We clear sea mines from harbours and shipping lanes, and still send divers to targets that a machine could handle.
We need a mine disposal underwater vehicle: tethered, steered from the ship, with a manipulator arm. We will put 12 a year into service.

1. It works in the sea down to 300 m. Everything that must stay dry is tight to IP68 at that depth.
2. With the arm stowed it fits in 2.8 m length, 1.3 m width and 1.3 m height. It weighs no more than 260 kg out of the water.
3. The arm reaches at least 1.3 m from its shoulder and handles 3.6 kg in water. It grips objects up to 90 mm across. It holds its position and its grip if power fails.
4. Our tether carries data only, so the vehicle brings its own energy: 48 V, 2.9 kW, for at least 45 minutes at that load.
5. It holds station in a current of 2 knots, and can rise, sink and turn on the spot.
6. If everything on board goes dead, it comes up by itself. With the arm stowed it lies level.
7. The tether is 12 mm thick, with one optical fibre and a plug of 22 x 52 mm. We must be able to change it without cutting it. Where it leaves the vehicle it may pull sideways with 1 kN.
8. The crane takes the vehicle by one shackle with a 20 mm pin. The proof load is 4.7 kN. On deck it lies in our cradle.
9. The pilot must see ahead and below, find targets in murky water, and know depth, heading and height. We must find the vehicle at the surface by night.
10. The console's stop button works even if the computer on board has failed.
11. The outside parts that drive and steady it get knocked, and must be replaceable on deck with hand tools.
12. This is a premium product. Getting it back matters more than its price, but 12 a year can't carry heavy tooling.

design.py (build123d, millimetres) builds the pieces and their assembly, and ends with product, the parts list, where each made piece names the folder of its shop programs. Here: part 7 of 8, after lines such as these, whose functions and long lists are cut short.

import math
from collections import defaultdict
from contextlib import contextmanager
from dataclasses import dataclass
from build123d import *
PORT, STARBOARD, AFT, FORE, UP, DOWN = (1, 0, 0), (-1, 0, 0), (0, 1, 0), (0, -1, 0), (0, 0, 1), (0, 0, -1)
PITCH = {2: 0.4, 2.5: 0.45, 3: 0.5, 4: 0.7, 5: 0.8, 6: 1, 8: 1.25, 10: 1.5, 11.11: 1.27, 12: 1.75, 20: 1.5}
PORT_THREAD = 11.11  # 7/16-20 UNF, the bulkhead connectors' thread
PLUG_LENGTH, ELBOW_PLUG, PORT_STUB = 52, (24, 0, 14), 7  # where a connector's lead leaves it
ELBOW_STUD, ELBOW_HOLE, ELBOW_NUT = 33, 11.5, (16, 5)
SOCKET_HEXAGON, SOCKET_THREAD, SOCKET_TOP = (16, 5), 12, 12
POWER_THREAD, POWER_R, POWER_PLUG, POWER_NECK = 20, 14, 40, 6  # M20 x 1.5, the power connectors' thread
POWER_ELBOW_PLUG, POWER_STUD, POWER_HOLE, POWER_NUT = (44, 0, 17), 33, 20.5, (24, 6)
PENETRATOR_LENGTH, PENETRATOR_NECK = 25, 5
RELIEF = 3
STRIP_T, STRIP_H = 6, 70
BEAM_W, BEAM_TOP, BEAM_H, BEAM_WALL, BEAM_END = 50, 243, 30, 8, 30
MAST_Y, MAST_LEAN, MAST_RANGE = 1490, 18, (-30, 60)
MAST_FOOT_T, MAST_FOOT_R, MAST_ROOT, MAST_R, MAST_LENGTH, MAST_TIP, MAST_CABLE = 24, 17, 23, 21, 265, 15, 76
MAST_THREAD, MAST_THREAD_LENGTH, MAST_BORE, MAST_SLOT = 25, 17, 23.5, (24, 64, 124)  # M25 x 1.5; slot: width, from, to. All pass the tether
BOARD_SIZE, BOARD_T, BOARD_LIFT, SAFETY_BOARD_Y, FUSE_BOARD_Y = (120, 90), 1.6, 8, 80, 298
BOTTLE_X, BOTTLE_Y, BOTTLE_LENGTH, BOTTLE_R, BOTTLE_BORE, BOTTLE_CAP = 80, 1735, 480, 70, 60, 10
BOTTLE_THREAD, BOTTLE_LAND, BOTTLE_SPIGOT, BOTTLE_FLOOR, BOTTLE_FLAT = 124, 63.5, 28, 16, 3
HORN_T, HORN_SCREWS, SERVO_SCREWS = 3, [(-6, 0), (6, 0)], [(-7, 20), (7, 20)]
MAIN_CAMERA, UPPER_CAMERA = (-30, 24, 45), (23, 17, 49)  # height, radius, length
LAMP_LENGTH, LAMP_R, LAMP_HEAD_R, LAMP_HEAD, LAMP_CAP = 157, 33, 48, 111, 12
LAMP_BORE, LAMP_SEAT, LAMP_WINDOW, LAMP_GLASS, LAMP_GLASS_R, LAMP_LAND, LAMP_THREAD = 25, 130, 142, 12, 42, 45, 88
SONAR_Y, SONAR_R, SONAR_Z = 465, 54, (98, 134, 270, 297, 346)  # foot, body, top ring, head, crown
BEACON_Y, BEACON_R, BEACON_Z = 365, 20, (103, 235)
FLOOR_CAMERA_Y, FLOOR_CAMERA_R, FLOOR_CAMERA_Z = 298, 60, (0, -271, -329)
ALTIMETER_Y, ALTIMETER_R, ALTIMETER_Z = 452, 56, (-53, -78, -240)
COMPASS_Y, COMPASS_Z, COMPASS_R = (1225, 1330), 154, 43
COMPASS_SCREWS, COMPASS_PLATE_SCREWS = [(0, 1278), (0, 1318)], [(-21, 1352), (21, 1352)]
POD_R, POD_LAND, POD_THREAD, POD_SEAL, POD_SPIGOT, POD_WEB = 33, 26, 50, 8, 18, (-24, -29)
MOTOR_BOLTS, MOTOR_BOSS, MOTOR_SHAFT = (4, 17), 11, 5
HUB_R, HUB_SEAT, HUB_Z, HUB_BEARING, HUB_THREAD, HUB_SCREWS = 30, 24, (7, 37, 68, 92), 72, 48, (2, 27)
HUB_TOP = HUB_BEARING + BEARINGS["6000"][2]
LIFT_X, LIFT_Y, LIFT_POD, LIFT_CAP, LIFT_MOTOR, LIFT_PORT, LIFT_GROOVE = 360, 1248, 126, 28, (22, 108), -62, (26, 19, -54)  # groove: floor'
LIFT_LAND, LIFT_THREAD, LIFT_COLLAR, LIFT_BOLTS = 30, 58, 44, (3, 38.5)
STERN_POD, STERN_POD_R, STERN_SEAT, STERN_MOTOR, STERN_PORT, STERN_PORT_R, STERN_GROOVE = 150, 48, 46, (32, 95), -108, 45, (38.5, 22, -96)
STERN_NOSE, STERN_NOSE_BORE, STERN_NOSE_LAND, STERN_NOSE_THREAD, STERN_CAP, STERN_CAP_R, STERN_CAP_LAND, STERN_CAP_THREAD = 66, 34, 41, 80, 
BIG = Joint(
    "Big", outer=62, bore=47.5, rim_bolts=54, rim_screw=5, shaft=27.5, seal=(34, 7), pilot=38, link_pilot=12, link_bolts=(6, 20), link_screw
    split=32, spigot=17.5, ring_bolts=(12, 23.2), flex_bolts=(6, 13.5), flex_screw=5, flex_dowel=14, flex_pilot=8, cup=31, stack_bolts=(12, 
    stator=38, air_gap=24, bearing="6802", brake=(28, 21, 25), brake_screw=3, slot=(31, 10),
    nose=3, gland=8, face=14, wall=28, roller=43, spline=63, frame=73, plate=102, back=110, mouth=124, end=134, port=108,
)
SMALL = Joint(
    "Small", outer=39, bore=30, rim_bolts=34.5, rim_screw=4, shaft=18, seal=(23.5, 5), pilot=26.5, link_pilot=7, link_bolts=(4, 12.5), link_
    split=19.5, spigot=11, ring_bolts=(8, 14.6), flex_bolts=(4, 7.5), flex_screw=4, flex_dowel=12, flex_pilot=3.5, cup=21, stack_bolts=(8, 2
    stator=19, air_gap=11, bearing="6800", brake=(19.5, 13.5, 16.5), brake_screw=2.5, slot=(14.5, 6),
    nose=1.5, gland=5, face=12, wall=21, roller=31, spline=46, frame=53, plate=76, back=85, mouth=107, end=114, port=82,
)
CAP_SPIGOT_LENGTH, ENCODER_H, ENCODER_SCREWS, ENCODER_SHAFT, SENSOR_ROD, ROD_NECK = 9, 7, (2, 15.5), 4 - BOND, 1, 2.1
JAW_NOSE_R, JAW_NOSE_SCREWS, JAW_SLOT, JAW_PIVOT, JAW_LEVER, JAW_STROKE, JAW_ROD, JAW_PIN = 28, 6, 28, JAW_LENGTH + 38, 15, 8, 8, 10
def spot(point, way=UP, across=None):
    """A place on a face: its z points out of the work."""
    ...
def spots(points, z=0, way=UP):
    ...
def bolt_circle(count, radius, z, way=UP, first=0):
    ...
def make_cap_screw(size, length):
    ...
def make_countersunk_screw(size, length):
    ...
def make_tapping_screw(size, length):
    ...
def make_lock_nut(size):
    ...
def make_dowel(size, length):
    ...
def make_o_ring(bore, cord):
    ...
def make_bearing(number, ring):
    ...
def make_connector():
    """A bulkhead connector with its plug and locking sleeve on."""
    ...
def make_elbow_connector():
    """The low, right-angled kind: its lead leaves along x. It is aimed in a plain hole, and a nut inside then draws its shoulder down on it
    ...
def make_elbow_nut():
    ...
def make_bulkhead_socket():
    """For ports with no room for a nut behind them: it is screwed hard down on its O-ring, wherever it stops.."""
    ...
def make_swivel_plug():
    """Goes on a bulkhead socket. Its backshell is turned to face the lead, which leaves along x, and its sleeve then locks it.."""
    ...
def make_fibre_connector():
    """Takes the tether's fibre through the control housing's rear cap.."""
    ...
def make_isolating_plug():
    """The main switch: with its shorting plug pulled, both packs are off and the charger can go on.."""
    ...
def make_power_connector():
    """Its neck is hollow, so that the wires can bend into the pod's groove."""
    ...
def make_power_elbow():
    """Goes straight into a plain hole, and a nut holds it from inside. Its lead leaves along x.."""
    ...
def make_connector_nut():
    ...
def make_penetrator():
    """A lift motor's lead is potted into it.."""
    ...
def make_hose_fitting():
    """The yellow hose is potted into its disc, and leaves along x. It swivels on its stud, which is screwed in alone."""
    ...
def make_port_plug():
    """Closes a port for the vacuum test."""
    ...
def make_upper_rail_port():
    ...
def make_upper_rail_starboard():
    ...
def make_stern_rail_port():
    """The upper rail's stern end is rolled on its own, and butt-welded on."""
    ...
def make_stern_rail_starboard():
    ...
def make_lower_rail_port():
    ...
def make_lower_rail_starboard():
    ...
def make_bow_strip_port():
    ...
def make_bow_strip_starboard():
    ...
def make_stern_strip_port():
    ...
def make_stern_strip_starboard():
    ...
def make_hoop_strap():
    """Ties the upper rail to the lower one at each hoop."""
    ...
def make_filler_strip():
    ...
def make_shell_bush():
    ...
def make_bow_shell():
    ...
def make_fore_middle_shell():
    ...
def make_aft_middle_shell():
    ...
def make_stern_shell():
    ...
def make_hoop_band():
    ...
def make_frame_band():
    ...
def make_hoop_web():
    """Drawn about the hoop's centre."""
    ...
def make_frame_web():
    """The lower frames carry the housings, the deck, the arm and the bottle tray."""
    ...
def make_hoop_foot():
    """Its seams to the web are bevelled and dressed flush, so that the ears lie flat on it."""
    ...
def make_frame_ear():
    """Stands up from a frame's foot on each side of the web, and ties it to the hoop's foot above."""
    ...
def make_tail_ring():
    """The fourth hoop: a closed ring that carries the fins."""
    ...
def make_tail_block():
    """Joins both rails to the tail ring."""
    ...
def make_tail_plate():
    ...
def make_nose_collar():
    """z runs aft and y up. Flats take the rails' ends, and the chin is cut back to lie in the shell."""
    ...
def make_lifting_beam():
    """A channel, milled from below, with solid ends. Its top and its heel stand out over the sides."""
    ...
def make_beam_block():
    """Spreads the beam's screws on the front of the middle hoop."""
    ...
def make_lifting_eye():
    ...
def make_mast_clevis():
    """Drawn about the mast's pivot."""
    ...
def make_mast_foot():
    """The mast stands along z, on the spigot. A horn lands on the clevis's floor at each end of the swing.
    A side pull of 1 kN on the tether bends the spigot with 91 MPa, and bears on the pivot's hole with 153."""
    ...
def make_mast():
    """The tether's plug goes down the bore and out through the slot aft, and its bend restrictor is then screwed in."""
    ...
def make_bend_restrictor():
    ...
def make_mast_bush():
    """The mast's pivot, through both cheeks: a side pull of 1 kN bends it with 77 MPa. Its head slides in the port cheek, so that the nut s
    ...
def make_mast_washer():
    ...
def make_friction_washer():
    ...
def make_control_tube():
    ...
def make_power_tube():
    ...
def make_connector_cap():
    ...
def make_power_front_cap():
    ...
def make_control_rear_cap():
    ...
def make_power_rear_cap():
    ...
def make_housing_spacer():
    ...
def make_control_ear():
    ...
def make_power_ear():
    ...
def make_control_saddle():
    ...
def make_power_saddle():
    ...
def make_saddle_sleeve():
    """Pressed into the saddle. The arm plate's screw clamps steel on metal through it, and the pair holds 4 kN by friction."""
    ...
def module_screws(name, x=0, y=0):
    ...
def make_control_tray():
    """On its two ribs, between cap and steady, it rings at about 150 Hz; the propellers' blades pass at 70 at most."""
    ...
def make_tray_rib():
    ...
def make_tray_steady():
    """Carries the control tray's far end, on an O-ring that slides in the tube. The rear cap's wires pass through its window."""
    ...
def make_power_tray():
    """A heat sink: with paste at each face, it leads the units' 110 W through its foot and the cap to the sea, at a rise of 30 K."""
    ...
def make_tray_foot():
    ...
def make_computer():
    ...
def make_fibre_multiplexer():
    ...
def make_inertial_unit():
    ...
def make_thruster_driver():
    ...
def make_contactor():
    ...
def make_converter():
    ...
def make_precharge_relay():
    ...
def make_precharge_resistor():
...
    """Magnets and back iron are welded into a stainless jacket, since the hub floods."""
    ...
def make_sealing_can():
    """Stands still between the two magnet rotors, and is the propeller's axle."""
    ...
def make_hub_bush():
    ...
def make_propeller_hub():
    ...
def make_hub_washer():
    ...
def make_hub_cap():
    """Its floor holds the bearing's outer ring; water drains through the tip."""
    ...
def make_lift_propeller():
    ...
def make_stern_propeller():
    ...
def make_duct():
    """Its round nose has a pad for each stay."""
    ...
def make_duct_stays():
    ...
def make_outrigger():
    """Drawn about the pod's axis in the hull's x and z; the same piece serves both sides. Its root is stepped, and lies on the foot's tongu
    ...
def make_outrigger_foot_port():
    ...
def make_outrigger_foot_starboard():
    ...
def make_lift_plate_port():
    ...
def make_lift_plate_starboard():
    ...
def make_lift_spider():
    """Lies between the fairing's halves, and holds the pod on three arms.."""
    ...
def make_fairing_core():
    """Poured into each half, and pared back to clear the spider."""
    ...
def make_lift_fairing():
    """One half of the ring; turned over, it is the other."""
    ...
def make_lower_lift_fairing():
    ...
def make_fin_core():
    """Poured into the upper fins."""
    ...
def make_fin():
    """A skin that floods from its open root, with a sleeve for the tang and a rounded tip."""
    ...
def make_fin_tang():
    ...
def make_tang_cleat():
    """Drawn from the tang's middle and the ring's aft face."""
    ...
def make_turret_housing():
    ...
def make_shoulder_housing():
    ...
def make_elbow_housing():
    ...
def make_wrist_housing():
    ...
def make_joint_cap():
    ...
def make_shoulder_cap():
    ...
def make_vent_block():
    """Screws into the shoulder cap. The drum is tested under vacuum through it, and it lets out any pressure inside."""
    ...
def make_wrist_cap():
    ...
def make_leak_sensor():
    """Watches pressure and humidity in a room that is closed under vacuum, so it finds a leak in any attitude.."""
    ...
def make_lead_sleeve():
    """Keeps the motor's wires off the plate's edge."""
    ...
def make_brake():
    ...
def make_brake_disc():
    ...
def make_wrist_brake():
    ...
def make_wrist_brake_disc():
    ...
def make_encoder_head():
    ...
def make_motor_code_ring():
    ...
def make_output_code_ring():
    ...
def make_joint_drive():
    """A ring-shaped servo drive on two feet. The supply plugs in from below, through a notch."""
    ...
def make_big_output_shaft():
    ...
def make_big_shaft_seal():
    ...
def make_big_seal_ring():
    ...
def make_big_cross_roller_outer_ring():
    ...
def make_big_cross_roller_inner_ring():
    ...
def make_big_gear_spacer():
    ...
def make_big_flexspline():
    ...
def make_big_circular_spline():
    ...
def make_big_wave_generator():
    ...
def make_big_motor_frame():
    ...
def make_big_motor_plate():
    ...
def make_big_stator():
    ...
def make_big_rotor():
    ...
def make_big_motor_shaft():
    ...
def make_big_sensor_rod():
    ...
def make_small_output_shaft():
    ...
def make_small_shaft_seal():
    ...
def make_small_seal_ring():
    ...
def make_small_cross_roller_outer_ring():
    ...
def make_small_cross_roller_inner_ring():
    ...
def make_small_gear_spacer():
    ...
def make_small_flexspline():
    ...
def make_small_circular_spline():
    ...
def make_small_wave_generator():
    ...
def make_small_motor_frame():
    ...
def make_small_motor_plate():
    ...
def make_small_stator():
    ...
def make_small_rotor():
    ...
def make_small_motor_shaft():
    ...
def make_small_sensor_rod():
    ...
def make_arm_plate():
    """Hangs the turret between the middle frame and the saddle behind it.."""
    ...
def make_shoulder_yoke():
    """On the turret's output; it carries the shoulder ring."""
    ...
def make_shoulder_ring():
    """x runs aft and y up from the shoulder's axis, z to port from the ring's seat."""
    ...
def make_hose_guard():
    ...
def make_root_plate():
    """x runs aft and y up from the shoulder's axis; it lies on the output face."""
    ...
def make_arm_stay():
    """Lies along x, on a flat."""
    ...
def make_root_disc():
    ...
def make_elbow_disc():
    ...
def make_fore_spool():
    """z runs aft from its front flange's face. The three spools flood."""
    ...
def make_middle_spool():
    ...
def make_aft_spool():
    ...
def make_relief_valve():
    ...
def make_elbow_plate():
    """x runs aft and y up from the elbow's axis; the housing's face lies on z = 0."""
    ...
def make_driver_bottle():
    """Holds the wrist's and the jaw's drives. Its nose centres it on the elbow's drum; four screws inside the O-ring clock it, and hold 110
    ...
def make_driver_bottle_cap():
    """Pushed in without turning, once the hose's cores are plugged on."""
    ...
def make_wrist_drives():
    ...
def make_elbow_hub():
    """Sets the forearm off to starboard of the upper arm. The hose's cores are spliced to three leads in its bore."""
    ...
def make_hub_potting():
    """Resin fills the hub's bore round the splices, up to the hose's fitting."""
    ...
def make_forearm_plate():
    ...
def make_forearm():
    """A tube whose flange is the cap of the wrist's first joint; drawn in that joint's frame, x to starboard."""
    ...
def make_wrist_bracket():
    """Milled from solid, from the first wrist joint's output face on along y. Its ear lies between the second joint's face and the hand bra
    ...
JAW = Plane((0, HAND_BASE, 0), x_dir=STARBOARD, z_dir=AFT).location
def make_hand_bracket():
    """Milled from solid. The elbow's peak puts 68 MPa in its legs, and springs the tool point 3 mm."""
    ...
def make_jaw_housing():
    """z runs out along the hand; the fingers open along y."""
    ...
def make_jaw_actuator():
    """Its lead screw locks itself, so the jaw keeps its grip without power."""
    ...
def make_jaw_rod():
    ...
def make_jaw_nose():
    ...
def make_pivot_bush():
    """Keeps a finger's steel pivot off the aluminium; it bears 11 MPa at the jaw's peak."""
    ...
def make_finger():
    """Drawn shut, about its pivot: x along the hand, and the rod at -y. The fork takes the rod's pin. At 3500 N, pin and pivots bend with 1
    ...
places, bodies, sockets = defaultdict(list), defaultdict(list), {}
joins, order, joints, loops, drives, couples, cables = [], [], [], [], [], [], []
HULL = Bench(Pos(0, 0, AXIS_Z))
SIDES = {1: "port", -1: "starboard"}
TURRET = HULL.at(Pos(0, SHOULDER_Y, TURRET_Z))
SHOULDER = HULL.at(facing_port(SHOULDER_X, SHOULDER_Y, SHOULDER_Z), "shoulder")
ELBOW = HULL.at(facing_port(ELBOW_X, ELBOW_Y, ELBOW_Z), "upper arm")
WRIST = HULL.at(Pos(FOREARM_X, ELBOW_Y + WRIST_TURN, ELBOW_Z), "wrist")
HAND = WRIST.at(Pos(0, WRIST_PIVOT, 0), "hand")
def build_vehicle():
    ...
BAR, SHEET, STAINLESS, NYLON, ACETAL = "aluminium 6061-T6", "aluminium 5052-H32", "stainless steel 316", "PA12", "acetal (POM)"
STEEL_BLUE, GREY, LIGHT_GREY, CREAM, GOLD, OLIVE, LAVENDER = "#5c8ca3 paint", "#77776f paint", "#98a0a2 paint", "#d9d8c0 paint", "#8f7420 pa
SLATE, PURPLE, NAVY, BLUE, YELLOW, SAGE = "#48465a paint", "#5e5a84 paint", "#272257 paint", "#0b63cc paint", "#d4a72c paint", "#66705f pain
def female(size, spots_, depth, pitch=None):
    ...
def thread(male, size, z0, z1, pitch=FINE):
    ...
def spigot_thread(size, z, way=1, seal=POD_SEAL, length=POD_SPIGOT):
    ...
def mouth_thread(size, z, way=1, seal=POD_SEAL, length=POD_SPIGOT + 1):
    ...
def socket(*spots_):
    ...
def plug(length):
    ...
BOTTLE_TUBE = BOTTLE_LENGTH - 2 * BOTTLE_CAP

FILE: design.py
SCREWED = {
    "Mast": thread(False, MAST_THREAD, MAST_LENGTH, MAST_LENGTH - MAST_THREAD_LENGTH),
    "Battery bottle": thread(False, BOTTLE_THREAD, 16, BOTTLE_SPIGOT + 1) + thread(False, BOTTLE_THREAD, BOTTLE_TUBE - 16, BOTTLE_TUBE - BOTTLE_SPIGOT - 1),
    "Bottle cap": spigot_thread(BOTTLE_THREAD, BOTTLE_CAP, 1, 15, BOTTLE_SPIGOT),
    "Bottle connector cap": spigot_thread(BOTTLE_THREAD, BOTTLE_CAP, 1, 15, BOTTLE_SPIGOT),
    "Lamp body": spigot_thread(LAMP_THREAD, LAMP_HEAD, 1, LAMP_SEAL, LAMP_SEAT - LAMP_HEAD),
    "Lamp bezel": mouth_thread(LAMP_THREAD, LAMP_HEAD, 1, LAMP_SEAL, LAMP_SEAT - LAMP_HEAD + 1),
    "Lift pod": mouth_thread(POD_THREAD, 0, -1) + spigot_thread(LIFT_THREAD, -LIFT_POD, -1, length=20),
    "Lift pod cap": mouth_thread(LIFT_THREAD, 0, length=21),
    "Stern pod": mouth_thread(POD_THREAD, 0, -1) + mouth_thread(STERN_NOSE_THREAD, -STERN_POD),
    "Stern pod nose": mouth_thread(STERN_CAP_THREAD, 0) + spigot_thread(STERN_NOSE_THREAD, STERN_NOSE),
    "Stern pod cap": spigot_thread(STERN_CAP_THREAD, STERN_CAP),
    "Sealing can": spigot_thread(POD_THREAD, 0, -1),
    "Propeller hub": thread(True, HUB_THREAD, HUB_Z[2] + RELIEF, HUB_TOP - 0.1),
    "Hub cap": thread(False, HUB_THREAD, HUB_Z[2], HUB_TOP - RELIEF),
}

# material, finish: the pieces
MADE = [
    (BAR, GREY, ["Upper rail port", "Upper rail starboard", "Stern rail port", "Stern rail starboard", "Hose guard", "Elbow plate"]),
    (BAR, "#8b8976 paint", ["Lower rail port", "Lower rail starboard"]),
    (BAR, GOLD, ["Bow strip port", "Bow strip starboard", "Stern strip port", "Stern strip starboard", "Filler strip"]),
    (BAR, OLIVE, ["Hoop strap"]),
    ("ABS", "#8a5a30 plastic", ["Bow shell", "Fore middle shell", "Aft middle shell", "Stern shell"]),
    (SHEET, STEEL_BLUE, ["Hoop band", "Hoop web", "Hoop foot", "Bridge leg port", "Bridge leg starboard", "Outrigger foot port", "Outrigger foot starboard", "Bow deck"]),
    (SHEET, LIGHT_GREY, ["Frame band", "Frame web", "Frame ear", "Bottle tray", "Control tray"]),
    (BAR, LIGHT_GREY, ["Wrist bracket", "Hand bracket"]),
    (SHEET, BLUE, ["Rack hanger", "Antenna leg"]),
    (SHEET, PURPLE, ["Rack strut"]),
    (BAR, STEEL_BLUE, ["Tail ring", "Tail block", "Lift plate port", "Lift plate starboard", "Lift spider", "Turret housing", "Arm plate", "Deck rib"]),
    (BAR, "#6fa6c2 paint", ["Nose collar", "Lamp body"]),
    (BAR, CREAM, ["Tail plate", "Aft rack", "Compass plate", "Compass cheek", "Lamp bracket", "Shoulder ring", "Shoulder yoke", "Aft spool", "Root disc"]),
    (BAR, YELLOW, ["Lifting beam", "Beam block", "Lifting eye"]),
    (STAINLESS, YELLOW, ["Mast clevis"]),
    (BAR, LAVENDER, ["Control tube", "Power tube", "Connector cap", "Control rear cap", "Power front cap", "Power rear cap", "Housing spacer", "Control ear", "Power ear"]),
    (STAINLESS, LAVENDER, ["Mast foot"]),
    (BAR, PURPLE, ["Battery bottle", "Bottle cap", "Bottle connector cap", "Arm stay"]),
    (BAR, NAVY, ["Lamp bezel", "Lamp cap"]),
    (BAR, SLATE, ["Camera bowl", "Dome ring", "Mast", "Lift pod", "Lift pod cap", "Stern pod", "Stern pod nose", "Propeller hub", "Hub cap", "Outrigger", "Elbow housing", "Joint cap", "Driver bottle", "Driver bottle cap", "Elbow hub", "Forearm plate", "Forearm",
                  "Wrist housing", "Wrist cap", "Jaw housing", "Jaw nose", "Root plate"]),
    (BAR, YELLOW, ["Stern pod cap"]),
    (BAR, SAGE, ["Shoulder housing", "Shoulder cap"]),
    (BAR, LIGHT_GREY, ["Fore spool", "Middle spool", "Elbow disc", "Fin tang"]),
    (BAR, "aluminium", ["Shell bush", "Power tray", "Tray foot"] + [f"{size} {part}" for size in ("Big", "Small") for part in ("gear spacer", "motor frame", "motor plate")]),
    (STAINLESS, "stainless steel", ["Sealing can", "Finger", "Hub washer", "Mast bush"] + [f"{size} {part}" for size in ("Big", "Small") for part in ("output shaft", "motor shaft", "sensor rod")]),
    (ACETAL, "#d8d8d0 plastic", ["Control saddle", "Power saddle", "Bottle cradle", "Lamp reflector", "Friction washer"]),
    (ACETAL, "#5c8ca3 plastic", ["Bottle strap"]),
    ("PTFE", "white plastic", ["Hub bush"]),
    ("acrylic", "clear", ["Camera dome"]),
    ("foam", "dark grey plastic", ["Pack pad"]),
    ("FR4", "green", ["Safety board", "Fuse board", "Lamp board"]),
    (NYLON, "#ae614d paint", ["Fin"]),
    (NYLON, "#e08a5c paint", ["Lift fairing"]),
    (NYLON, "#85857a paint", ["Lower lift fairing"]),
    (NYLON, "#6b92dc paint", ["Duct"]),
    (NYLON, STEEL_BLUE, ["Lift propeller", "Stern propeller"]),
    (NYLON, BLUE, ["Sonar bridge", "Sonar clamp"]),
    (NYLON, "#8d87b5 paint", ["Beacon strap"]),
    (NYLON, LIGHT_GREY, ["Transponder clamp"]),
    (NYLON, SLATE, ["Duct stays", "Gimbal frame", "Tilt cradle", "Camera bracket", "Antenna cage"]),
    (STAINLESS, "stainless steel", ["Mast washer", "Saddle sleeve"]),
    (BAR, "aluminium", ["Tray rib"]),
    (BAR, STEEL_BLUE, ["Tang cleat"]),
    (NYLON, "white plastic", ["Tray steady"]),
    (ACETAL, "#d8d8d0 plastic", ["Pivot bush", "Float bush"]),
    # The floats are closed-cell PVC buoyancy foam of 250 kg/m3, rated for 300 m of sea, and sealed with epoxy under their paint
    ("foam", "#8a5a30 paint", ["Bow float", "Control float", "Turret float port", "Turret float starboard", "Power float", "Stern float"]),
    ("foam", GREY, [f"{bay} side float {side}" for bay in ("Control", "Power", "Stern") for side in SIDES.values()]),
    ("foam", PURPLE, ["Rack float"]),
    ("foam", CREAM, ["Tail float"]),
    ("foam", STEEL_BLUE, ["Hoop float"]),
]
SAME_SHAPE = {"Lower lift fairing": "Lift fairing"}

SONAR, SERVO_UNIT, ENCODER = "scanning sonar head 24 V 12 W", "geared servo 12 V 0.9 N m with encoder", "dual absolute magnetic encoder, 19 bit"
LIFT_UNIT, STERN_UNIT = "brushless motor 48 V 550 W with Hall sensors and planetary gearbox 5:1", "brushless motor 48 V 1400 W with Hall sensors and planetary gearbox 6.7:1"
BRAKE, WRIST_BRAKE = "power-off brake 56 x 14, 24 V 7 W 1.3 N m", "power-off brake 39 x 14, 24 V 5 W 0.32 N m"
ACTUATOR, HUB_UNIT = "linear actuator 42 x 110, 48 V 2700 N, with gearbox, self-locking lead screw and encoder", "open all-ceramic ball bearing 6000, 10 x 26 x 8, runs in water"
POURED_FOAM = "two-part polyurethane resin that is poured and rises to a buoyancy foam of 400 kg/m3, for 300 m of sea"
ROD_BEARING = "miniature ball bearing 682 ZZ, 2 x 5 x 2.3"
BLACK, WHITE, STEEL = "#2b2b2d plastic", "#dedcc6 plastic", "steel"

# piece: what is bought, finish, grams, threads
BOUGHT = {
    "Connector": ("wet-mate bulkhead connector 7/16-20 with keyed plug, 8 contacts, 300 V 10 A", WHITE, 55, plug(7)),
    "Elbow connector": ("right-angle wet-mate bulkhead connector 7/16-20 with long stud, O-ring and keyed plug, up to 12 contacts, 300 V 10 A", WHITE, 55, plug(ELBOW_STUD)),
    "Elbow nut": ("thin nut 7/16-20", "brass", 5, thread(False, PORT_THREAD, 0, ELBOW_NUT[1], PITCH[PORT_THREAD])),
    "Bulkhead socket": ("bulkhead socket 7/16-20 with O-ring, up to 16 contacts, 300 V 10 A", "stainless steel", 18, plug(PORT_STUB) + thread(True, SOCKET_THREAD, SOCKET_HEXAGON[1], SOCKET_TOP, 1)),
    "Swivel plug": ("right-angle subsea plug with clockable backshell and locking sleeve M12 x 1, up to 16 contacts, 300 V 10 A", WHITE, 25, thread(False, SOCKET_THREAD, SOCKET_HEXAGON[1], SOCKET_TOP + 1, 1)),
    "Fibre connector": ("dry-mate optical bulkhead connector 7/16-20 with keyed plug, one single-mode fibre", "stainless steel", 70, plug(7)),
    "Isolating plug": ("wet-mate bulkhead connector 7/16-20 with shorting plug as main switch, 6 contacts, 300 V 10 A", "red plastic", 45, plug(7)),
    "Power connector": ("bulkhead power connector M20 with keyed plug, 3 contacts 300 V 70 A and 6 signal contacts", WHITE, 110, thread(True, POWER_THREAD, 0, -POWER_NECK)),
    "Power elbow": ("right-angle bulkhead power connector M20 with keyed plug, 3 contacts 300 V 70 A and 6 signal contacts", BLACK, 150, thread(True, POWER_THREAD, 0, -POWER_STUD)),
    "Connector nut": ("thin nut M20 x 1.5", "brass", 10, thread(False, POWER_THREAD, 0, POWER_NUT[1])),
    "Penetrator": ("potted cable penetrator 7/16-20 with O-ring, for a 9 mm lead", "black paint", 14, plug(PENETRATOR_NECK)),
    "Hose fitting": ("potted right-angle penetrator 7/16-20 with swivel stud and O-ring, for a 16 mm hose of 24 cores", SLATE, 60, plug(7)),
    "Hub potting": ("polyurethane potting resin", "black rubber", 18, None),
    "Fin core": (POURED_FOAM, WHITE, 440, None),
    "Fairing core": (POURED_FOAM, WHITE, 295, None),
    "Port plug": ("vent plug 7/16-20 with O-ring", "stainless steel", 12, plug(7)),
    "Relief valve": ("flood and relief valve 7/16-20", SLATE, 22, plug(5)),
    "Cell vent": ("pressure relief valve 7/16-20, opens at 0.7 bar from inside", "stainless steel", 14, plug(7)),
    "Leak probe": ("leak probe, two contacts under a sponge", BLACK, 2, None),
    "Leak sensor": ("pressure and humidity sensor 5 V, 10 x 6 x 3", BLACK, 1, None),
    "Lead sleeve": ("silicone sleeve 3.4 x 1", "white rubber", 1, None),
    "Bearing 682 inner ring": (ROD_BEARING, STEEL, 0.05, None),
    "Bearing 682 outer ring": (ROD_BEARING, STEEL, 0.15, None),
    "Vent block": ("vacuum test and relief valve block 7/16-20", "#4a63a8 plastic", 110, plug(9)),
    "Bend restrictor": ("potted tether termination M25 with polyurethane bend restrictor, for 12 mm", "black rubber", 80, thread(True, MAST_THREAD, 0, -15)),
    "Anode": ("zinc anode, disc 40 x 14", "zinc", 85, None),
    "Computer": ("fanless vehicle computer 12 V 25 W", BLACK, 650, female(4, spots(module_screws("Computer"), 0, DOWN), 10)),
    "Fibre multiplexer": ("fibre video and data multiplexer 12 V 8 W, with a relay contact 30 V 2 A that follows the console's stop button and opens when the light fails", LIGHT_GREY, 250, female(4, spots(module_screws("Fibre multiplexer"), 0, DOWN), 10)),
    "Inertial unit": ("inertial measurement unit 12 V 2 W", "orange paint", 180, female(4, spots(module_screws("Inertial unit"), 0, DOWN), 10)),
    "Thruster driver": ("brushless motor driver 60 V 70 A with CAN, current limit and input fuse", BLACK, 220, female(4, spots(module_screws("Thruster driver"), 0, DOWN), 10)),
    "Contactor": ("sealed contactor 200 A with mirror contact, coil 24 V", BLACK, 430, female(4, spots(module_screws("Contactor"), 0, DOWN), 10)),
    "Converter": ("isolated converter 48 V to 24 V or 12 V, 200 W, with input fuse", LIGHT_GREY, 260, female(4, spots(module_screws("Converter"), 0, DOWN), 10)),
    "Precharge relay": ("relay module 60 V 20 A with 15 A fuse, coil 24 V", BLACK, 55, female(4, spots(module_screws("Precharge relay"), 0, DOWN), 10)),
    "Precharge resistor": ("aluminium-housed resistor 4.7 ohm 50 W", "#c9a23a paint", 70, female(4, spots(module_screws("Precharge resistor"), 0, DOWN), 10)),
    "Pack relay": ("latching relay module 60 V 2 A, trip and reset coils 24 V", BLACK, 45, female(4, spots(module_screws("Pack relay"), 0, DOWN), 10)),
    "Board pillar": ("hexagon pillar M3x8, male and female", "brass", 2, thread(True, 3, 0, -5, 0.5) + female(3, [Pos(0, 0, BOARD_LIFT)], 6)),
    "Battery pack": ("lithium-ion pack 48 V 30 Ah 60 A with protection board, fuse, thermistor, CAN, and a remote-switched output with precharge for running in parallel", "#2f5fa8 plastic", 8200, None),
    "Servo": (SERVO_UNIT, BLACK, 21, female(2, spots(SERVO_SCREWS, -SERVO_BACK, DOWN), 6)),
    "Servo horn": (SERVO_UNIT, BLACK, 2, female(2, spots(HORN_SCREWS), HORN_T)),
    "Main camera": ("colour camera 12 V 3 W with C-mount lens 8 mm f/1.4", SLATE, 120, female(3, spots([(x, 0) for x, _ in camera_screws(MAIN_CAMERA)], 0, DOWN), 7)),
    "Main camera lens": ("colour camera 12 V 3 W with C-mount lens 8 mm f/1.4", "#d8d8dc plastic", 5, None),
    "Upper camera": ("low-light camera 12 V 2 W with lens", "#5d6478 paint", 70, female(3, spots([(x, 0) for x, _ in camera_screws(UPPER_CAMERA)], 0, DOWN), 7)),
    "Scaling laser": ("dot laser module 12 V 1 mW, with foot", SLATE, 9, None),
    "Lamp window": ("toughened glass window 84 x 12", "clear", 165, None),
    "Sonar body": (SONAR, "#38383a paint", 2700, socket(spot((0, 0, SONAR_Z[0]), DOWN))),
    "Sonar boot": (SONAR, "#0b63cc plastic", 450, None),
    "Beacon": ("acoustic beacon 24 V 2 W", BLACK, 330, socket(spot((0, 0, BEACON_Z[0]), DOWN))),
    "Beacon window": ("acoustic beacon 24 V 2 W", "white plastic", 2, None),
    "Floor camera": ("downward dome camera 24 V 8 W", "#707070 paint", 3900, socket(Pos(0, 0, FLOOR_CAMERA_Z[0]))),
    "Floor camera dome": ("downward dome camera 24 V 8 W", "#403e5c plastic", 300, None),
    "Altimeter": ("echo-sounding altimeter 24 V 4 W", "#46445f paint", 2600, socket(spot((0, ALTIMETER_R - 1.5, ALTIMETER_Z[1] - 25), AFT))),
    "Antenna dome": ("satellite and radio antenna dome 12 V 3 W", "#b4b2d8 plastic", 2100, socket(spot((0, 0, -70), DOWN))),
    "Strobe": ("xenon strobe with its own cells", "#505052 paint", 330, thread(True, 20, 0, -18)),
    "Strobe lens": ("xenon strobe with its own cells", "#a01818 plastic", 60, None),
    "Radio beacon": ("radio beacon with its own cells", GREY, 300, thread(True, 20, 0, -18)),
    "Radio beacon cover": ("radio beacon with its own cells", "#d0d0d0 plastic", 50, None),
    "Transponder": ("acoustic positioning transponder 24 V 5 W", BLACK, 950, socket(spot((0, 0, 0), DOWN))),
    "Compass": ("compass with tilt sensor 12 V 1 W", "#4a466c paint", 800, female(5, [spot((0, BEAM_TOP - BEAM_H - STRIP_T - COMPASS_Z, y - COMPASS_Y[0]), AFT) for _, y in COMPASS_SCREWS], 12) + socket(Pos(0, 0, COMPASS_Y[1] - COMPASS_Y[0]))),
    "Depth sensor": ("pressure transducer 60 bar 12 V", "#1e1a80 paint", 260, socket(spot((0, 0, 0), DOWN))),
    "Lift motor": (LIFT_UNIT, STEEL, 780, female(4, bolt_circle(*MOTOR_BOLTS, POD_WEB[1], UP, 45), 10)),
    "Lift motor shaft": (LIFT_UNIT, STEEL, 40, None),
    "Stern motor": (STERN_UNIT, STEEL, 1500, female(4, bolt_circle(*MOTOR_BOLTS, POD_WEB[1], UP, 45), 10)),
    "Stern motor shaft": (STERN_UNIT, STEEL, 40, None),
    "Inner magnet rotor": ("magnet rotor 30 x 52, eight neodymium poles on a steel hub, 10 N m", STEEL, 335, None),
    "Outer magnet rotor": ("magnet ring 45 x 35 x 52, eight neodymium poles and back iron in a welded 316 jacket, 10 N m", "stainless steel", 248, None),
    "Bearing 6000 inner ring": (HUB_UNIT, "white plastic", 5, None),
    "Bearing 6000 outer ring": (HUB_UNIT, "white plastic", 10, None),
    "Brake": (BRAKE, BLACK, 185, female(3, bolt_circle(*ENCODER_SCREWS, BIG.encoder), 7)),
    "Brake disc": (BRAKE, STEEL, 25, None),
    "Wrist brake": (WRIST_BRAKE, BLACK, 85, female(3, bolt_circle(*ENCODER_SCREWS, SMALL.encoder), 7)),
    "Wrist brake disc": (WRIST_BRAKE, STEEL, 10, None),
    "Encoder head": (ENCODER, "green plastic", 4, None),
    "Motor code ring": (ENCODER, STEEL, 3, None),
    "Output code ring": (ENCODER, STEEL, 4, None),
    "Joint drive": ("ring servo drive 48 V 20 A with brake output, sensor input and CAN", "green plastic", 35, None),
    "Wrist drives": ("potted three-axis servo drive 48 V 8 A with two brake outputs, sensor inputs and CAN", BLACK, 220, None),
    "Jaw actuator": (ACTUATOR, STEEL, 700, None),
    "Jaw rod": (ACTUATOR, "stainless steel", 115, None),
}
for size, reducer, motor, roller, grams in (
    ("Big", "strain wave reducer set, size 25, 160:1", "frameless torque motor 76 x 18, 48 V, 1.2 N m", "cross roller bearing 35 x 95 x 15", (70, 290, 130, 240, 100, 400, 230)),
    ("Small", "strain wave reducer set, size 17, 100:1", "frameless torque motor 38 x 12, 48 V, 0.24 N m", "cross roller bearing 22 x 60 x 10", (28, 70, 45, 60, 15, 115, 55)),
):
    parts = ("flexspline", "circular spline", "wave generator", "stator", "rotor", "cross roller outer ring", "cross roller inner ring")
    BOUGHT |= {f"{size} {part}": (unit, "copper" if part == "stator" else STEEL, g, None) for part, unit, g in zip(parts, [reducer] * 3 + [motor] * 2 + [roller] * 2, grams)}

BOUGHT |= {f"{j.name} shaft seal": (f"spring-energised rotary lip seal for 40 bar, {2 * j.shaft:g} x {2 * j.seal[0]:g} x {j.seal[1]}", "black rubber", g, None) for j, g in ((BIG, 14), (SMALL, 6))}
BOUGHT |= {f"{j.name} seal ring": (f"single-turn retaining ring for a bore of {2 * j.seal[0]:g}, 316", "stainless steel", g, None) for j, g in ((BIG, 7), (SMALL, 4))}
SPRUNG_IN = ("Big seal ring", "Small seal ring")
BOUGHT_IN = {name: STAINLESS for name in SPRUNG_IN} | {"Inner magnet rotor": "mild steel S235", "Outer magnet rotor": STAINLESS, "Fin core": "foam", "Fairing core": "foam"}
DRY_DOWELS = ("3x36", "4x12", "5x14", "5x50")  # inside the joints; those that the sea reaches are 316
STANDARD = {"Cap screw": "ISO4762", "Countersunk screw": "ISO10642", "Tapping screw": "TAPPING", "Lock nut": "ISO7040", "Dowel": "ISO2338", "O-ring": "ORING", "Bearing": "BEARING"}


def folder(name):
    return SAME_SHAPE.get(name, name).lower().replace(" ", "_")


def material_of(name):
    return next(material for material, _, names in MADE if name in names)


def finish_of(name):
    return next(finish for _, finish, names in MADE if name in names)


def catalogue():
    pieces = {name: {"folder": folder(name), "material": material, "finish": finish} | ({"threads": SCREWED[name]} if name in SCREWED else {}) for material, finish, names in MADE for name in names}
    for name, entry in BOUGHT.items():
        pieces[name] = {key: value for key, value in zip(("bought", "finish", "grams", "threads"), entry) if value} | ({"material": BOUGHT_IN[name]} if name in BOUGHT_IN else {})
    for name in SPRUNG_IN:
        pieces[name]["flexible"] = True
    for name in places:
        for kind, standard in STANDARD.items():
            if name.startswith(kind) and name not in pieces:
                pieces[name] = {"bought": f"{standard} {name.removeprefix(kind).split()[0]}"} | ({"material": "rubber NBR"} if kind == "O-ring" else {"material": STAINLESS, "finish": "stainless steel"})
    for size in DRY_DOWELS:
        pieces[f"Dowel {size}"] |= {"bought": f"hardened dowel pin ISO 8734 C1 {size}", "material": "stainless steel 420"}
    return pieces


def thrust(stern, lift):
    return {f"{side} {kind} propeller": angle for side in SIDES.values() for kind, angle in (("stern", stern), ("lift", lift))}


def copies(name, piece):
    return [place * piece for place in places[name]]


if __name__ == "__main__":
    build_vehicle()
    assembly = Compound(children=[
        *copies("Lower rail port", make_lower_rail_port()),  # Lower rail port
        *copies("Frame web", make_frame_web()),  # Frame web
        *copies("Frame band", make_frame_band()),  # Frame band
        *copies("Hoop foot", make_hoop_foot()),  # Hoop foot
        *copies("Frame ear", make_frame_ear()),  # Frame ear
        *copies("Lower rail starboard", make_lower_rail_starboard()),  # Lower rail starboard
        *copies("Nose collar", make_nose_collar()),  # Nose collar
        *copies("Camera bowl", make_camera_bowl()),  # Camera bowl
        *copies("Leak sensor", make_leak_sensor()),  # Leak sensor
        *copies("Scaling laser", make_scaling_laser()),  # Scaling laser
        *copies("Connector", make_connector()),  # Connector
        *copies("Gimbal frame", make_gimbal_frame()),  # Gimbal frame
        *copies("Tilt cradle", make_tilt_cradle()),  # Tilt cradle
        *copies("Servo", make_servo()),  # Servo
        *copies("Servo horn", make_servo_horn()),  # Servo horn
        *copies("Camera bracket", make_camera_bracket()),  # Camera bracket
        *copies("Main camera", make_main_camera()),  # Main camera
        *copies("Main camera lens", make_main_camera_lens()),  # Main camera lens
        *copies("Upper camera", make_upper_camera()),  # Upper camera
        *copies("Camera dome", make_camera_dome()),  # Camera dome
        *copies("Dome ring", make_dome_ring()),  # Dome ring
        *copies("Upper rail port", make_upper_rail_port()),  # Upper rail port
        *copies("Stern rail port", make_stern_rail_port()),  # Stern rail port
        *copies("Upper rail starboard", make_upper_rail_starboard()),  # Upper rail starboard
        *copies("Stern rail starboard", make_stern_rail_starboard()),  # Stern rail starboard
        *copies("Tail block", make_tail_block()),  # Tail block
        *copies("Bow deck", make_bow_deck()),  # Bow deck
        *copies("Deck rib", make_deck_rib()),  # Deck rib
        *copies("Anode", make_anode()),  # Anode
        *copies("Control saddle", make_control_saddle()),  # Control saddle
        *copies("Control tube", make_control_tube()),  # Control tube
        *copies("Connector cap", make_connector_cap()),  # Connector cap
        *copies("Leak probe", make_leak_probe()),  # Leak probe
        *copies("Control tray", make_control_tray()),  # Control tray
        *copies("Tray rib", make_tray_rib()),  # Tray rib
        *copies("Computer", make_computer()),  # Computer
        *copies("Fibre multiplexer", make_fibre_multiplexer()),  # Fibre multiplexer
        *copies("Inertial unit", make_inertial_unit()),  # Inertial unit
        *copies("Board pillar", make_board_pillar()),  # Board pillar
        *copies("Safety board", make_safety_board()),  # Safety board
        *copies("Tray steady", make_tray_steady()),  # Tray steady
        *copies("Control rear cap", make_control_rear_cap()),  # Control rear cap
        *copies("Elbow connector", make_elbow_connector()),  # Elbow connector
        *copies("Elbow nut", make_elbow_nut()),  # Elbow nut
        *copies("Fibre connector", make_fibre_connector()),  # Fibre connector
        *copies("Port plug", make_port_plug()),  # Port plug
        *copies("Control ear", make_control_ear()),  # Control ear
        *copies("Housing spacer", make_housing_spacer()),  # Housing spacer
        *copies("Turret housing", make_turret_housing()),  # Turret housing
        *copies("Big output shaft", make_big_output_shaft()),  # Big output shaft
        *copies("Big cross roller outer ring", make_big_cross_roller_outer_ring()),  # Big cross roller outer ring
        *copies("Big cross roller inner ring", make_big_cross_roller_inner_ring()),  # Big cross roller inner ring
        *copies("Big flexspline", make_big_flexspline()),  # Big flexspline
        *copies("Big sensor rod", make_big_sensor_rod()),  # Big sensor rod
        *copies("Big shaft seal", make_big_shaft_seal()),  # Big shaft seal
        *copies("Big seal ring", make_big_seal_ring()),  # Big seal ring
        *copies("Big gear spacer", make_big_gear_spacer()),  # Big gear spacer
        *copies("Big circular spline", make_big_circular_spline()),  # Big circular spline
        *copies("Big motor frame", make_big_motor_frame()),  # Big motor frame
        *copies("Big stator", make_big_stator()),  # Big stator
        *copies("Big motor shaft", make_big_motor_shaft()),  # Big motor shaft
        *copies("Big rotor", make_big_rotor()),  # Big rotor
        *copies("Big motor plate", make_big_motor_plate()),  # Big motor plate
        *copies("Lead sleeve", make_lead_sleeve()),  # Lead sleeve
        *copies("Big wave generator", make_big_wave_generator()),  # Big wave generator
        *copies("Brake", make_brake()),  # Brake
        *copies("Brake disc", make_brake_disc()),  # Brake disc
        *copies("Joint drive", make_joint_drive()),  # Joint drive
        *copies("Encoder head", make_encoder_head()),  # Encoder head
        *copies("Motor code ring", make_motor_code_ring()),  # Motor code ring
        *copies("Output code ring", make_output_code_ring()),  # Output code ring
        *copies("Arm plate", make_arm_plate()),  # Arm plate
        *copies("Joint cap", make_joint_cap()),  # Joint cap
        *copies("Power saddle", make_power_saddle()),  # Power saddle
        *copies("Saddle sleeve", make_saddle_sleeve()),  # Saddle sleeve
        *copies("Power tube", make_power_tube()),  # Power tube
        *copies("Power front cap", make_power_front_cap()),  # Power front cap
        *copies("Power rear cap", make_power_rear_cap()),  # Power rear cap
        *copies("Isolating plug", make_isolating_plug()),  # Isolating plug
        *copies("Power elbow", make_power_elbow()),  # Power elbow
        *copies("Connector nut", make_connector_nut()),  # Connector nut
        *copies("Tray foot", make_tray_foot()),  # Tray foot
        *copies("Power tray", make_power_tray()),  # Power tray
        *copies("Thruster driver", make_thruster_driver()),  # Thruster driver
        *copies("Contactor", make_contactor()),  # Contactor
        *copies("Converter", make_converter()),  # Converter
        *copies("Precharge relay", make_precharge_relay()),  # Precharge relay
        *copies("Precharge resistor", make_precharge_resistor()),  # Precharge resistor
        *copies("Pack relay", make_pack_relay()),  # Pack relay
        *copies("Fuse board", make_fuse_board()),  # Fuse board
        *copies("Power ear", make_power_ear()),  # Power ear
        *copies("Bottle tray", make_bottle_tray()),  # Bottle tray
        *copies("Bottle cradle", make_bottle_cradle()),  # Bottle cradle
        *copies("Battery bottle", make_battery_bottle()),  # Battery bottle
        *copies("Bottle connector cap", make_bottle_connector_cap()),  # Bottle connector cap
        *copies("Cell vent", make_cell_vent()),  # Cell vent
        *copies("Pack pad", make_pack_pad()),  # Pack pad
        *copies("Battery pack", make_battery_pack()),  # Battery pack
        *copies("Bottle cap", make_bottle_cap()),  # Bottle cap
        *copies("Bottle strap", make_bottle_strap()),  # Bottle strap
        *copies("Aft rack", make_aft_rack()),  # Aft rack
        *copies("Strobe", make_strobe()),  # Strobe
        *copies("Strobe lens", make_strobe_lens()),  # Strobe lens
        *copies("Radio beacon", make_radio_beacon()),  # Radio beacon
        *copies("Radio beacon cover", make_radio_beacon_cover()),  # Radio beacon cover
        *copies("Antenna leg", make_antenna_leg()),  # Antenna leg
        *copies("Antenna dome", make_antenna_dome()),  # Antenna dome
        *copies("Bulkhead socket", make_bulkhead_socket()),  # Bulkhead socket
        *copies("Swivel plug", make_swivel_plug()),  # Swivel plug
        *copies("Antenna cage", make_antenna_cage()),  # Antenna cage
        *copies("Transponder clamp", make_transponder_clamp()),  # Transponder clamp
        *copies("Transponder", make_transponder()),  # Transponder
        *copies("Rack strut", make_rack_strut()),  # Rack strut
        *copies("Hoop web", make_hoop_web()),  # Hoop web
        *copies("Hoop band", make_hoop_band()),  # Hoop band
        *copies("Lifting beam", make_lifting_beam()),  # Lifting beam
        *copies("Lifting eye", make_lifting_eye()),  # Lifting eye
        *copies("Mast clevis", make_mast_clevis()),  # Mast clevis
        *copies("Mast foot", make_mast_foot()),  # Mast foot
        *copies("Mast", make_mast()),  # Mast
        *copies("Bend restrictor", make_bend_restrictor()),  # Bend restrictor
        *copies("Friction washer", make_friction_washer()),  # Friction washer
        *copies("Mast bush", make_mast_bush()),  # Mast bush
        *copies("Mast washer", make_mast_washer()),  # Mast washer
        *copies("Compass plate", make_compass_plate()),  # Compass plate
        *copies("Compass", make_compass()),  # Compass
        *copies("Compass cheek", make_compass_cheek()),  # Compass cheek
        *copies("Depth sensor", make_depth_sensor()),  # Depth sensor
        *copies("Rack hanger", make_rack_hanger()),  # Rack hanger
        *copies("Beam block", make_beam_block()),  # Beam block
        *copies("Bow shell", make_bow_shell()),  # Bow shell
        *copies("Shell bush", make_shell_bush()),  # Shell bush
        *copies("Fore middle shell", make_fore_middle_shell()),  # Fore middle shell
        *copies("Aft middle shell", make_aft_middle_shell()),  # Aft middle shell
        *copies("Stern shell", make_stern_shell()),  # Stern shell
        *copies("Hoop strap", make_hoop_strap()),  # Hoop strap
        *copies("Filler strip", make_filler_strip()),  # Filler strip
        *copies("Bow strip port", make_bow_strip_port()),  # Bow strip port
        *copies("Stern strip port", make_stern_strip_port()),  # Stern strip port
        *copies("Bow strip starboard", make_bow_strip_starboard()),  # Bow strip starboard
        *copies("Stern strip starboard", make_stern_strip_starboard()),  # Stern strip starboard
        *copies("Tail ring", make_tail_ring()),  # Tail ring
        *copies("Fin tang", make_fin_tang()),  # Fin tang
        *copies("Tail plate", make_tail_plate()),  # Tail plate
        *copies("Tang cleat", make_tang_cleat()),  # Tang cleat
        *copies("Lamp body", make_lamp_body()),  # Lamp body
        *copies("Lamp board", make_lamp_board()),  # Lamp board
        *copies("Lamp bezel", make_lamp_bezel()),  # Lamp bezel
        *copies("Lamp window", make_lamp_window()),  # Lamp window
        *copies("Lamp reflector", make_lamp_reflector()),  # Lamp reflector
        *copies("Lamp cap", make_lamp_cap()),  # Lamp cap
        *copies("Lamp bracket", make_lamp_bracket()),  # Lamp bracket
        *copies("Floor camera", make_floor_camera()),  # Floor camera
        *copies("Floor camera dome", make_floor_camera_dome()),  # Floor camera dome
        *copies("Altimeter", make_altimeter()),  # Altimeter
        *copies("Bridge leg port", make_bridge_leg_port()),  # Bridge leg port
        *copies("Bridge leg starboard", make_bridge_leg_starboard()),  # Bridge leg starboard
        *copies("Sonar bridge", make_sonar_bridge()),  # Sonar bridge
        *copies("Sonar body", make_sonar_body()),  # Sonar body
        *copies("Sonar boot", make_sonar_boot()),  # Sonar boot
        *copies("Sonar clamp", make_sonar_clamp()),  # Sonar clamp
        *copies("Beacon", make_beacon()),  # Beacon
        *copies("Beacon window", make_beacon_window()),  # Beacon window
        *copies("Beacon strap", make_beacon_strap()),  # Beacon strap
        *copies("Lift plate port", make_lift_plate_port()),  # Lift plate port
        *copies("Lift spider", make_lift_spider()),  # Lift spider
        *copies("Lift pod", make_lift_pod()),  # Lift pod
        *copies("Penetrator", make_penetrator()),  # Penetrator
        *copies("Lift motor", make_lift_motor()),  # Lift motor
        *copies("Lift motor shaft", make_lift_motor_shaft()),  # Lift motor shaft
        *copies("Inner magnet rotor", make_inner_magnet_rotor()),  # Inner magnet rotor
        *copies("Sealing can", make_sealing_can()),  # Sealing can
        *copies("Lift pod cap", make_lift_pod_cap()),  # Lift pod cap
        *copies("Lift fairing", make_lift_fairing()),  # Lift fairing
        *copies("Lower lift fairing", make_lower_lift_fairing()),  # Lower lift fairing
        *copies("Propeller hub", make_propeller_hub()),  # Propeller hub
        *copies("Outer magnet rotor", make_outer_magnet_rotor()),  # Outer magnet rotor
        *copies("Hub bush", make_hub_bush()),  # Hub bush
        *copies("Lift propeller", make_lift_propeller()),  # Lift propeller
        *copies("Hub washer", make_hub_washer()),  # Hub washer
        *copies("Hub cap", make_hub_cap()),  # Hub cap
        *copies("Outrigger foot port", make_outrigger_foot_port()),  # Outrigger foot port
        *copies("Outrigger", make_outrigger()),  # Outrigger
        *copies("Stern pod", make_stern_pod()),  # Stern pod
        *copies("Power connector", make_power_connector()),  # Power connector
        *copies("Stern motor", make_stern_motor()),  # Stern motor
        *copies("Stern motor shaft", make_stern_motor_shaft()),  # Stern motor shaft
        *copies("Stern pod nose", make_stern_pod_nose()),  # Stern pod nose
        *copies("Stern pod cap", make_stern_pod_cap()),  # Stern pod cap
        *copies("Duct stays", make_duct_stays()),  # Duct stays
        *copies("Duct", make_duct()),  # Duct
        *copies("Stern propeller", make_stern_propeller()),  # Stern propeller
        *copies("Lift plate starboard", make_lift_plate_starboard()),  # Lift plate starboard
        *copies("Outrigger foot starboard", make_outrigger_foot_starboard()),  # Outrigger foot starboard
        *copies("Fin", make_fin()),  # Fin
        *copies("Bow float", make_bow_float()),  # Bow float
        *copies("Control float", make_control_float()),  # Control float
        *copies("Turret float port", make_turret_float_port()),  # Turret float port
        *copies("Turret float starboard", make_turret_float_starboard()),  # Turret float starboard
        *copies("Power float", make_power_float()),  # Power float
        *copies("Stern float", make_stern_float()),  # Stern float
        *copies("Control side float port", make_control_side_float_port()),  # Control side float port
        *copies("Control side float starboard", make_control_side_float_starboard()),  # Control side float starboard
        *copies("Power side float port", make_power_side_float_port()),  # Power side float port
        *copies("Power side float starboard", make_power_side_float_starboard()),  # Power side float starboard
        *copies("Stern side float port", make_stern_side_float_port()),  # Stern side float port
        *copies("Stern side float starboard", make_stern_side_float_starboard()),  # Stern side float starboard
        *copies("Rack float", make_rack_float()),  # Rack float
        *copies("Tail float", make_tail_float()),  # Tail float
        *copies("Hoop float", make_hoop_float()),  # Hoop float
        *copies("Float bush", make_float_bush()),  # Float bush
        *copies("Fin core", make_fin_core()),  # Fin core
        *copies("Fairing core", make_fairing_core()),  # Fairing core
        *copies("Shoulder yoke", make_shoulder_yoke()),  # Shoulder yoke
        *copies("Shoulder ring", make_shoulder_ring()),  # Shoulder ring
        *copies("Hose guard", make_hose_guard()),  # Hose guard
        *copies("Shoulder housing", make_shoulder_housing()),  # Shoulder housing
        *copies("Shoulder cap", make_shoulder_cap()),  # Shoulder cap
        *copies("Vent block", make_vent_block()),  # Vent block
        *copies("Root plate", make_root_plate()),  # Root plate
        *copies("Arm stay", make_arm_stay()),  # Arm stay
        *copies("Root disc", make_root_disc()),  # Root disc
        *copies("Aft spool", make_aft_spool()),  # Aft spool
        *copies("Middle spool", make_middle_spool()),  # Middle spool
        *copies("Fore spool", make_fore_spool()),  # Fore spool
        *copies("Elbow plate", make_elbow_plate()),  # Elbow plate
        *copies("Elbow disc", make_elbow_disc()),  # Elbow disc
        *copies("Relief valve", make_relief_valve()),  # Relief valve
        *copies("Elbow housing", make_elbow_housing()),  # Elbow housing
        *copies("Driver bottle", make_driver_bottle()),  # Driver bottle
        *copies("Wrist drives", make_wrist_drives()),  # Wrist drives
        *copies("Driver bottle cap", make_driver_bottle_cap()),  # Driver bottle cap
        *copies("Hose fitting", make_hose_fitting()),  # Hose fitting
        *copies("Elbow hub", make_elbow_hub()),  # Elbow hub
        *copies("Hub potting", make_hub_potting()),  # Hub potting
        *copies("Wrist housing", make_wrist_housing()),  # Wrist housing
        *copies("Small output shaft", make_small_output_shaft()),  # Small output shaft
        *copies("Small cross roller outer ring", make_small_cross_roller_outer_ring()),  # Small cross roller outer ring
        *copies("Small cross roller inner ring", make_small_cross_roller_inner_ring()),  # Small cross roller inner ring
        *copies("Small flexspline", make_small_flexspline()),  # Small flexspline
        *copies("Small sensor rod", make_small_sensor_rod()),  # Small sensor rod
        *copies("Small shaft seal", make_small_shaft_seal()),  # Small shaft seal
        *copies("Small seal ring", make_small_seal_ring()),  # Small seal ring
        *copies("Small gear spacer", make_small_gear_spacer()),  # Small gear spacer
        *copies("Small circular spline", make_small_circular_spline()),  # Small circular spline
        *copies("Small motor frame", make_small_motor_frame()),  # Small motor frame
        *copies("Small stator", make_small_stator()),  # Small stator
        *copies("Small motor shaft", make_small_motor_shaft()),  # Small motor shaft
        *copies("Small rotor", make_small_rotor()),  # Small rotor
        *copies("Small motor plate", make_small_motor_plate()),  # Small motor plate
        *copies("Small wave generator", make_small_wave_generator()),  # Small wave generator
        *copies("Wrist brake", make_wrist_brake()),  # Wrist brake
        *copies("Wrist brake disc", make_wrist_brake_disc()),  # Wrist brake disc
        *copies("Forearm", make_forearm()),  # Forearm
        *copies("Wrist bracket", make_wrist_bracket()),  # Wrist bracket
        *copies("Wrist cap", make_wrist_cap()),  # Wrist cap
        *copies("Jaw housing", make_jaw_housing()),  # Jaw housing
        *copies("Jaw actuator", make_jaw_actuator()),  # Jaw actuator
        *copies("Jaw rod", make_jaw_rod()),  # Jaw rod
        *copies("Jaw nose", make_jaw_nose()),  # Jaw nose
        *copies("Pivot bush", make_pivot_bush()),  # Pivot bush
        *copies("Finger", make_finger()),  # Finger
        *copies("Hand bracket", make_hand_bracket()),  # Hand bracket
        *copies("Forearm plate", make_forearm_plate()),  # Forearm plate
        *copies("Bearing 682 inner ring", make_bearing("682", "inner")),  # Bearing 682 inner ring
        *copies("Bearing 682 outer ring", make_bearing("682", "outer")),  # Bearing 682 outer ring
        *copies("Bearing 695 inner ring", make_bearing("695", "inner")),  # Bearing 695 inner ring
        *copies("Bearing 695 outer ring", make_bearing("695", "outer")),  # Bearing 695 outer ring
        *copies("Bearing 6000 inner ring", make_bearing("6000", "inner")),  # Bearing 6000 inner ring
        *copies("Bearing 6000 outer ring", make_bearing("6000", "outer")),  # Bearing 6000 outer ring
        *copies("Bearing 6800 inner ring", make_bearing("6800", "inner")),  # Bearing 6800 inner ring
        *copies("Bearing 6800 outer ring", make_bearing("6800", "outer")),  # Bearing 6800 outer ring
        *copies("Bearing 6802 inner ring", make_bearing("6802", "inner")),  # Bearing 6802 inner ring
        *copies("Bearing 6802 outer ring", make_bearing("6802", "outer")),  # Bearing 6802 outer ring
        *copies("Cap screw M2x6", make_cap_screw(2, 6)),  # Cap screw M2x6
        *copies("Cap screw M2x8", make_cap_screw(2, 8)),  # Cap screw M2x8
        *copies("Cap screw M2.5x18", make_cap_screw(2.5, 18)),  # Cap screw M2.5x18
        *copies("Cap screw M3x6", make_cap_screw(3, 6)),  # Cap screw M3x6
        *copies("Cap screw M3x8", make_cap_screw(3, 8)),  # Cap screw M3x8
        *copies("Cap screw M3x10", make_cap_screw(3, 10)),  # Cap screw M3x10
        *copies("Cap screw M3x12", make_cap_screw(3, 12)),  # Cap screw M3x12
        *copies("Cap screw M3x16", make_cap_screw(3, 16)),  # Cap screw M3x16
        *copies("Cap screw M3x18", make_cap_screw(3, 18)),  # Cap screw M3x18
        *copies("Cap screw M3x20", make_cap_screw(3, 20)),  # Cap screw M3x20
        *copies("Cap screw M3x30", make_cap_screw(3, 30)),  # Cap screw M3x30
        *copies("Cap screw M3x70", make_cap_screw(3, 70)),  # Cap screw M3x70
        *copies("Cap screw M4x10", make_cap_screw(4, 10)),  # Cap screw M4x10
        *copies("Cap screw M4x12", make_cap_screw(4, 12)),  # Cap screw M4x12
        *copies("Cap screw M4x16", make_cap_screw(4, 16)),  # Cap screw M4x16
        *copies("Cap screw M4x20", make_cap_screw(4, 20)),  # Cap screw M4x20
        *copies("Cap screw M4x30", make_cap_screw(4, 30)),  # Cap screw M4x30
        *copies("Cap screw M4x35", make_cap_screw(4, 35)),  # Cap screw M4x35
        *copies("Cap screw M4x90", make_cap_screw(4, 90)),  # Cap screw M4x90
        *copies("Cap screw M5x8", make_cap_screw(5, 8)),  # Cap screw M5x8
        *copies("Cap screw M5x10", make_cap_screw(5, 10)),  # Cap screw M5x10
        *copies("Cap screw M5x12", make_cap_screw(5, 12)),  # Cap screw M5x12
        *copies("Cap screw M5x14", make_cap_screw(5, 14)),  # Cap screw M5x14
        *copies("Cap screw M5x16", make_cap_screw(5, 16)),  # Cap screw M5x16

        *copies("Cap screw M5x18", make_cap_screw(5, 18)),  # Cap screw M5x18
        *copies("Cap screw M5x20", make_cap_screw(5, 20)),  # Cap screw M5x20
        *copies("Cap screw M5x22", make_cap_screw(5, 22)),  # Cap screw M5x22
        *copies("Cap screw M5x25", make_cap_screw(5, 25)),  # Cap screw M5x25
        *copies("Cap screw M5x35", make_cap_screw(5, 35)),  # Cap screw M5x35
        *copies("Cap screw M5x50", make_cap_screw(5, 50)),  # Cap screw M5x50
        *copies("Cap screw M6x10", make_cap_screw(6, 10)),  # Cap screw M6x10
        *copies("Cap screw M6x12", make_cap_screw(6, 12)),  # Cap screw M6x12
        *copies("Cap screw M6x14", make_cap_screw(6, 14)),  # Cap screw M6x14
        *copies("Cap screw M6x16", make_cap_screw(6, 16)),  # Cap screw M6x16
        *copies("Cap screw M6x18", make_cap_screw(6, 18)),  # Cap screw M6x18
        *copies("Cap screw M6x20", make_cap_screw(6, 20)),  # Cap screw M6x20
        *copies("Cap screw M6x22", make_cap_screw(6, 22)),  # Cap screw M6x22
        *copies("Cap screw M6x25", make_cap_screw(6, 25)),  # Cap screw M6x25
        *copies("Cap screw M6x30", make_cap_screw(6, 30)),  # Cap screw M6x30
        *copies("Cap screw M6x35", make_cap_screw(6, 35)),  # Cap screw M6x35
        *copies("Cap screw M6x40", make_cap_screw(6, 40)),  # Cap screw M6x40
        *copies("Cap screw M6x45", make_cap_screw(6, 45)),  # Cap screw M6x45
        *copies("Cap screw M6x60", make_cap_screw(6, 60)),  # Cap screw M6x60
        *copies("Cap screw M6x100", make_cap_screw(6, 100)),  # Cap screw M6x100
        *copies("Cap screw M8x16", make_cap_screw(8, 16)),  # Cap screw M8x16
        *copies("Cap screw M8x20", make_cap_screw(8, 20)),  # Cap screw M8x20
        *copies("Cap screw M8x25", make_cap_screw(8, 25)),  # Cap screw M8x25
        *copies("Cap screw M8x30", make_cap_screw(8, 30)),  # Cap screw M8x30
        *copies("Cap screw M8x35", make_cap_screw(8, 35)),  # Cap screw M8x35
        *copies("Cap screw M8x50", make_cap_screw(8, 50)),  # Cap screw M8x50
        *copies("Cap screw M8x70", make_cap_screw(8, 70)),  # Cap screw M8x70
        *copies("Cap screw M10x20", make_cap_screw(10, 20)),  # Cap screw M10x20
        *copies("Countersunk screw M4x10", make_countersunk_screw(4, 10)),  # Countersunk screw M4x10
        *copies("Countersunk screw M4x12", make_countersunk_screw(4, 12)),  # Countersunk screw M4x12
        *copies("Countersunk screw M4x16", make_countersunk_screw(4, 16)),  # Countersunk screw M4x16
        *copies("Countersunk screw M4x20", make_countersunk_screw(4, 20)),  # Countersunk screw M4x20
        *copies("Countersunk screw M5x25", make_countersunk_screw(5, 25)),  # Countersunk screw M5x25
        *copies("Countersunk screw M6x16", make_countersunk_screw(6, 16)),  # Countersunk screw M6x16
        *copies("Countersunk screw M6x18", make_countersunk_screw(6, 18)),  # Countersunk screw M6x18
        *copies("Countersunk screw M6x20", make_countersunk_screw(6, 20)),  # Countersunk screw M6x20
        *copies("Countersunk screw M8x20", make_countersunk_screw(8, 20)),  # Countersunk screw M8x20
        *copies("Countersunk screw M8x25", make_countersunk_screw(8, 25)),  # Countersunk screw M8x25
        *copies("Countersunk screw M8x30", make_countersunk_screw(8, 30)),  # Countersunk screw M8x30
        *copies("Countersunk screw M8x35", make_countersunk_screw(8, 35)),  # Countersunk screw M8x35
        *copies("Countersunk screw M8x40", make_countersunk_screw(8, 40)),  # Countersunk screw M8x40
        *copies("Countersunk screw M8x45", make_countersunk_screw(8, 45)),  # Countersunk screw M8x45
        *copies("Dowel 3x36", make_dowel(3, 36)),  # Dowel 3x36
        *copies("Dowel 4x12", make_dowel(4, 12)),  # Dowel 4x12
        *copies("Dowel 5x12", make_dowel(5, 12)),  # Dowel 5x12
        *copies("Dowel 5x14", make_dowel(5, 14)),  # Dowel 5x14
        *copies("Dowel 5x50", make_dowel(5, 50)),  # Dowel 5x50
        *copies("Dowel 6x16", make_dowel(6, 16)),  # Dowel 6x16
        *copies("Dowel 8x20", make_dowel(8, 20)),  # Dowel 8x20
        *copies("Dowel 8x24", make_dowel(8, 24)),  # Dowel 8x24
        *copies("Dowel 10x26", make_dowel(10, 26)),  # Dowel 10x26
        *copies("Dowel 10x45", make_dowel(10, 45)),  # Dowel 10x45
        *copies("Lock nut M5", make_lock_nut(5)),  # Lock nut M5
        *copies("Lock nut M8", make_lock_nut(8)),  # Lock nut M8
        *copies("O-ring 15.2x2", make_o_ring(15.2, 2)),  # O-ring 15.2x2
        *copies("O-ring 35.2x2", make_o_ring(35.2, 2)),  # O-ring 35.2x2
        *copies("O-ring 38.8x2", make_o_ring(38.8, 2)),  # O-ring 38.8x2
        *copies("O-ring 40.8x2", make_o_ring(40.8, 2)),  # O-ring 40.8x2
        *copies("O-ring 44x2", make_o_ring(44, 2)),  # O-ring 44x2
        *copies("O-ring 46.8x2", make_o_ring(46.8, 2)),  # O-ring 46.8x2
        *copies("O-ring 48.8x2", make_o_ring(48.8, 2)),  # O-ring 48.8x2
        *copies("O-ring 52.8x2", make_o_ring(52.8, 2)),  # O-ring 52.8x2
        *copies("O-ring 54.2x2", make_o_ring(54.2, 2)),  # O-ring 54.2x2
        *copies("O-ring 56.8x2", make_o_ring(56.8, 2)),  # O-ring 56.8x2
        *copies("O-ring 78.8x2", make_o_ring(78.8, 2)),  # O-ring 78.8x2
        *copies("O-ring 83.2x2", make_o_ring(83.2, 2)),  # O-ring 83.2x2
        *copies("O-ring 86.8x2", make_o_ring(86.8, 2)),  # O-ring 86.8x2
        *copies("O-ring 91.8x2", make_o_ring(91.8, 2)),  # O-ring 91.8x2
        *copies("O-ring 123x2.5", make_o_ring(123, 2.5)),  # O-ring 123x2.5
        *copies("O-ring 188x2.5", make_o_ring(188, 2.5)),  # O-ring 188x2.5
        *copies("O-ring 200x2.5", make_o_ring(200, 2.5)),  # O-ring 200x2.5
        *copies("O-ring 225.4x3.53", make_o_ring(225.4, 3.53)),  # O-ring 225.4x3.53
        *copies("O-ring 254.4x3.53", make_o_ring(254.4, 3.53)),  # O-ring 254.4x3.53
        *copies("O-ring 255.4x3.53", make_o_ring(255.4, 3.53)),  # O-ring 255.4x3.53
        *copies("Tapping screw 3.5x16", make_tapping_screw(3.5, 16)),  # Tapping screw 3.5x16
        *copies("Tapping screw 4.8x16", make_tapping_screw(4.8, 16)),  # Tapping screw 4.8x16
        *copies("Tapping screw 4.8x19", make_tapping_screw(4.8, 19)),  # Tapping screw 4.8x19
        *copies("Tapping screw 4.8x22", make_tapping_screw(4.8, 22)),  # Tapping screw 4.8x22
    ])

    product = {
        "name": "Mine disposal underwater vehicle",
        "yearly": 12,
        "pieces": catalogue(),
        "bodies": dict(bodies),
        "joins": joins,
        # Each end disc of the upper arm has its dowel holes reamed with its plate screwed on, and the two stay a pair. So do the lifting beam and its hoops.
        "tolerances": {"together": [[f"{end} disc", f"{end} plate"] for end in ("Root", "Elbow")] + [["Lifting beam", "Hoop web"]]},
        "joints": joints,
        "stops": [{"joint": "mast", "at": at, "between": ["Mast foot-1", "Mast clevis-1"]} for at in MAST_RANGE],
        "loops": loops,
        "couples": couples,
        "drives": drives,
        "tools": [{"on": "Jaw nose-1", "at": HAND.at(JAW).point(0, 0, JAW_PIVOT + 80), "payload_kg": 3.6}],
        # It swims, and never stands: on deck it lies in a cradle.
        "balances": True,
        "stands": False,
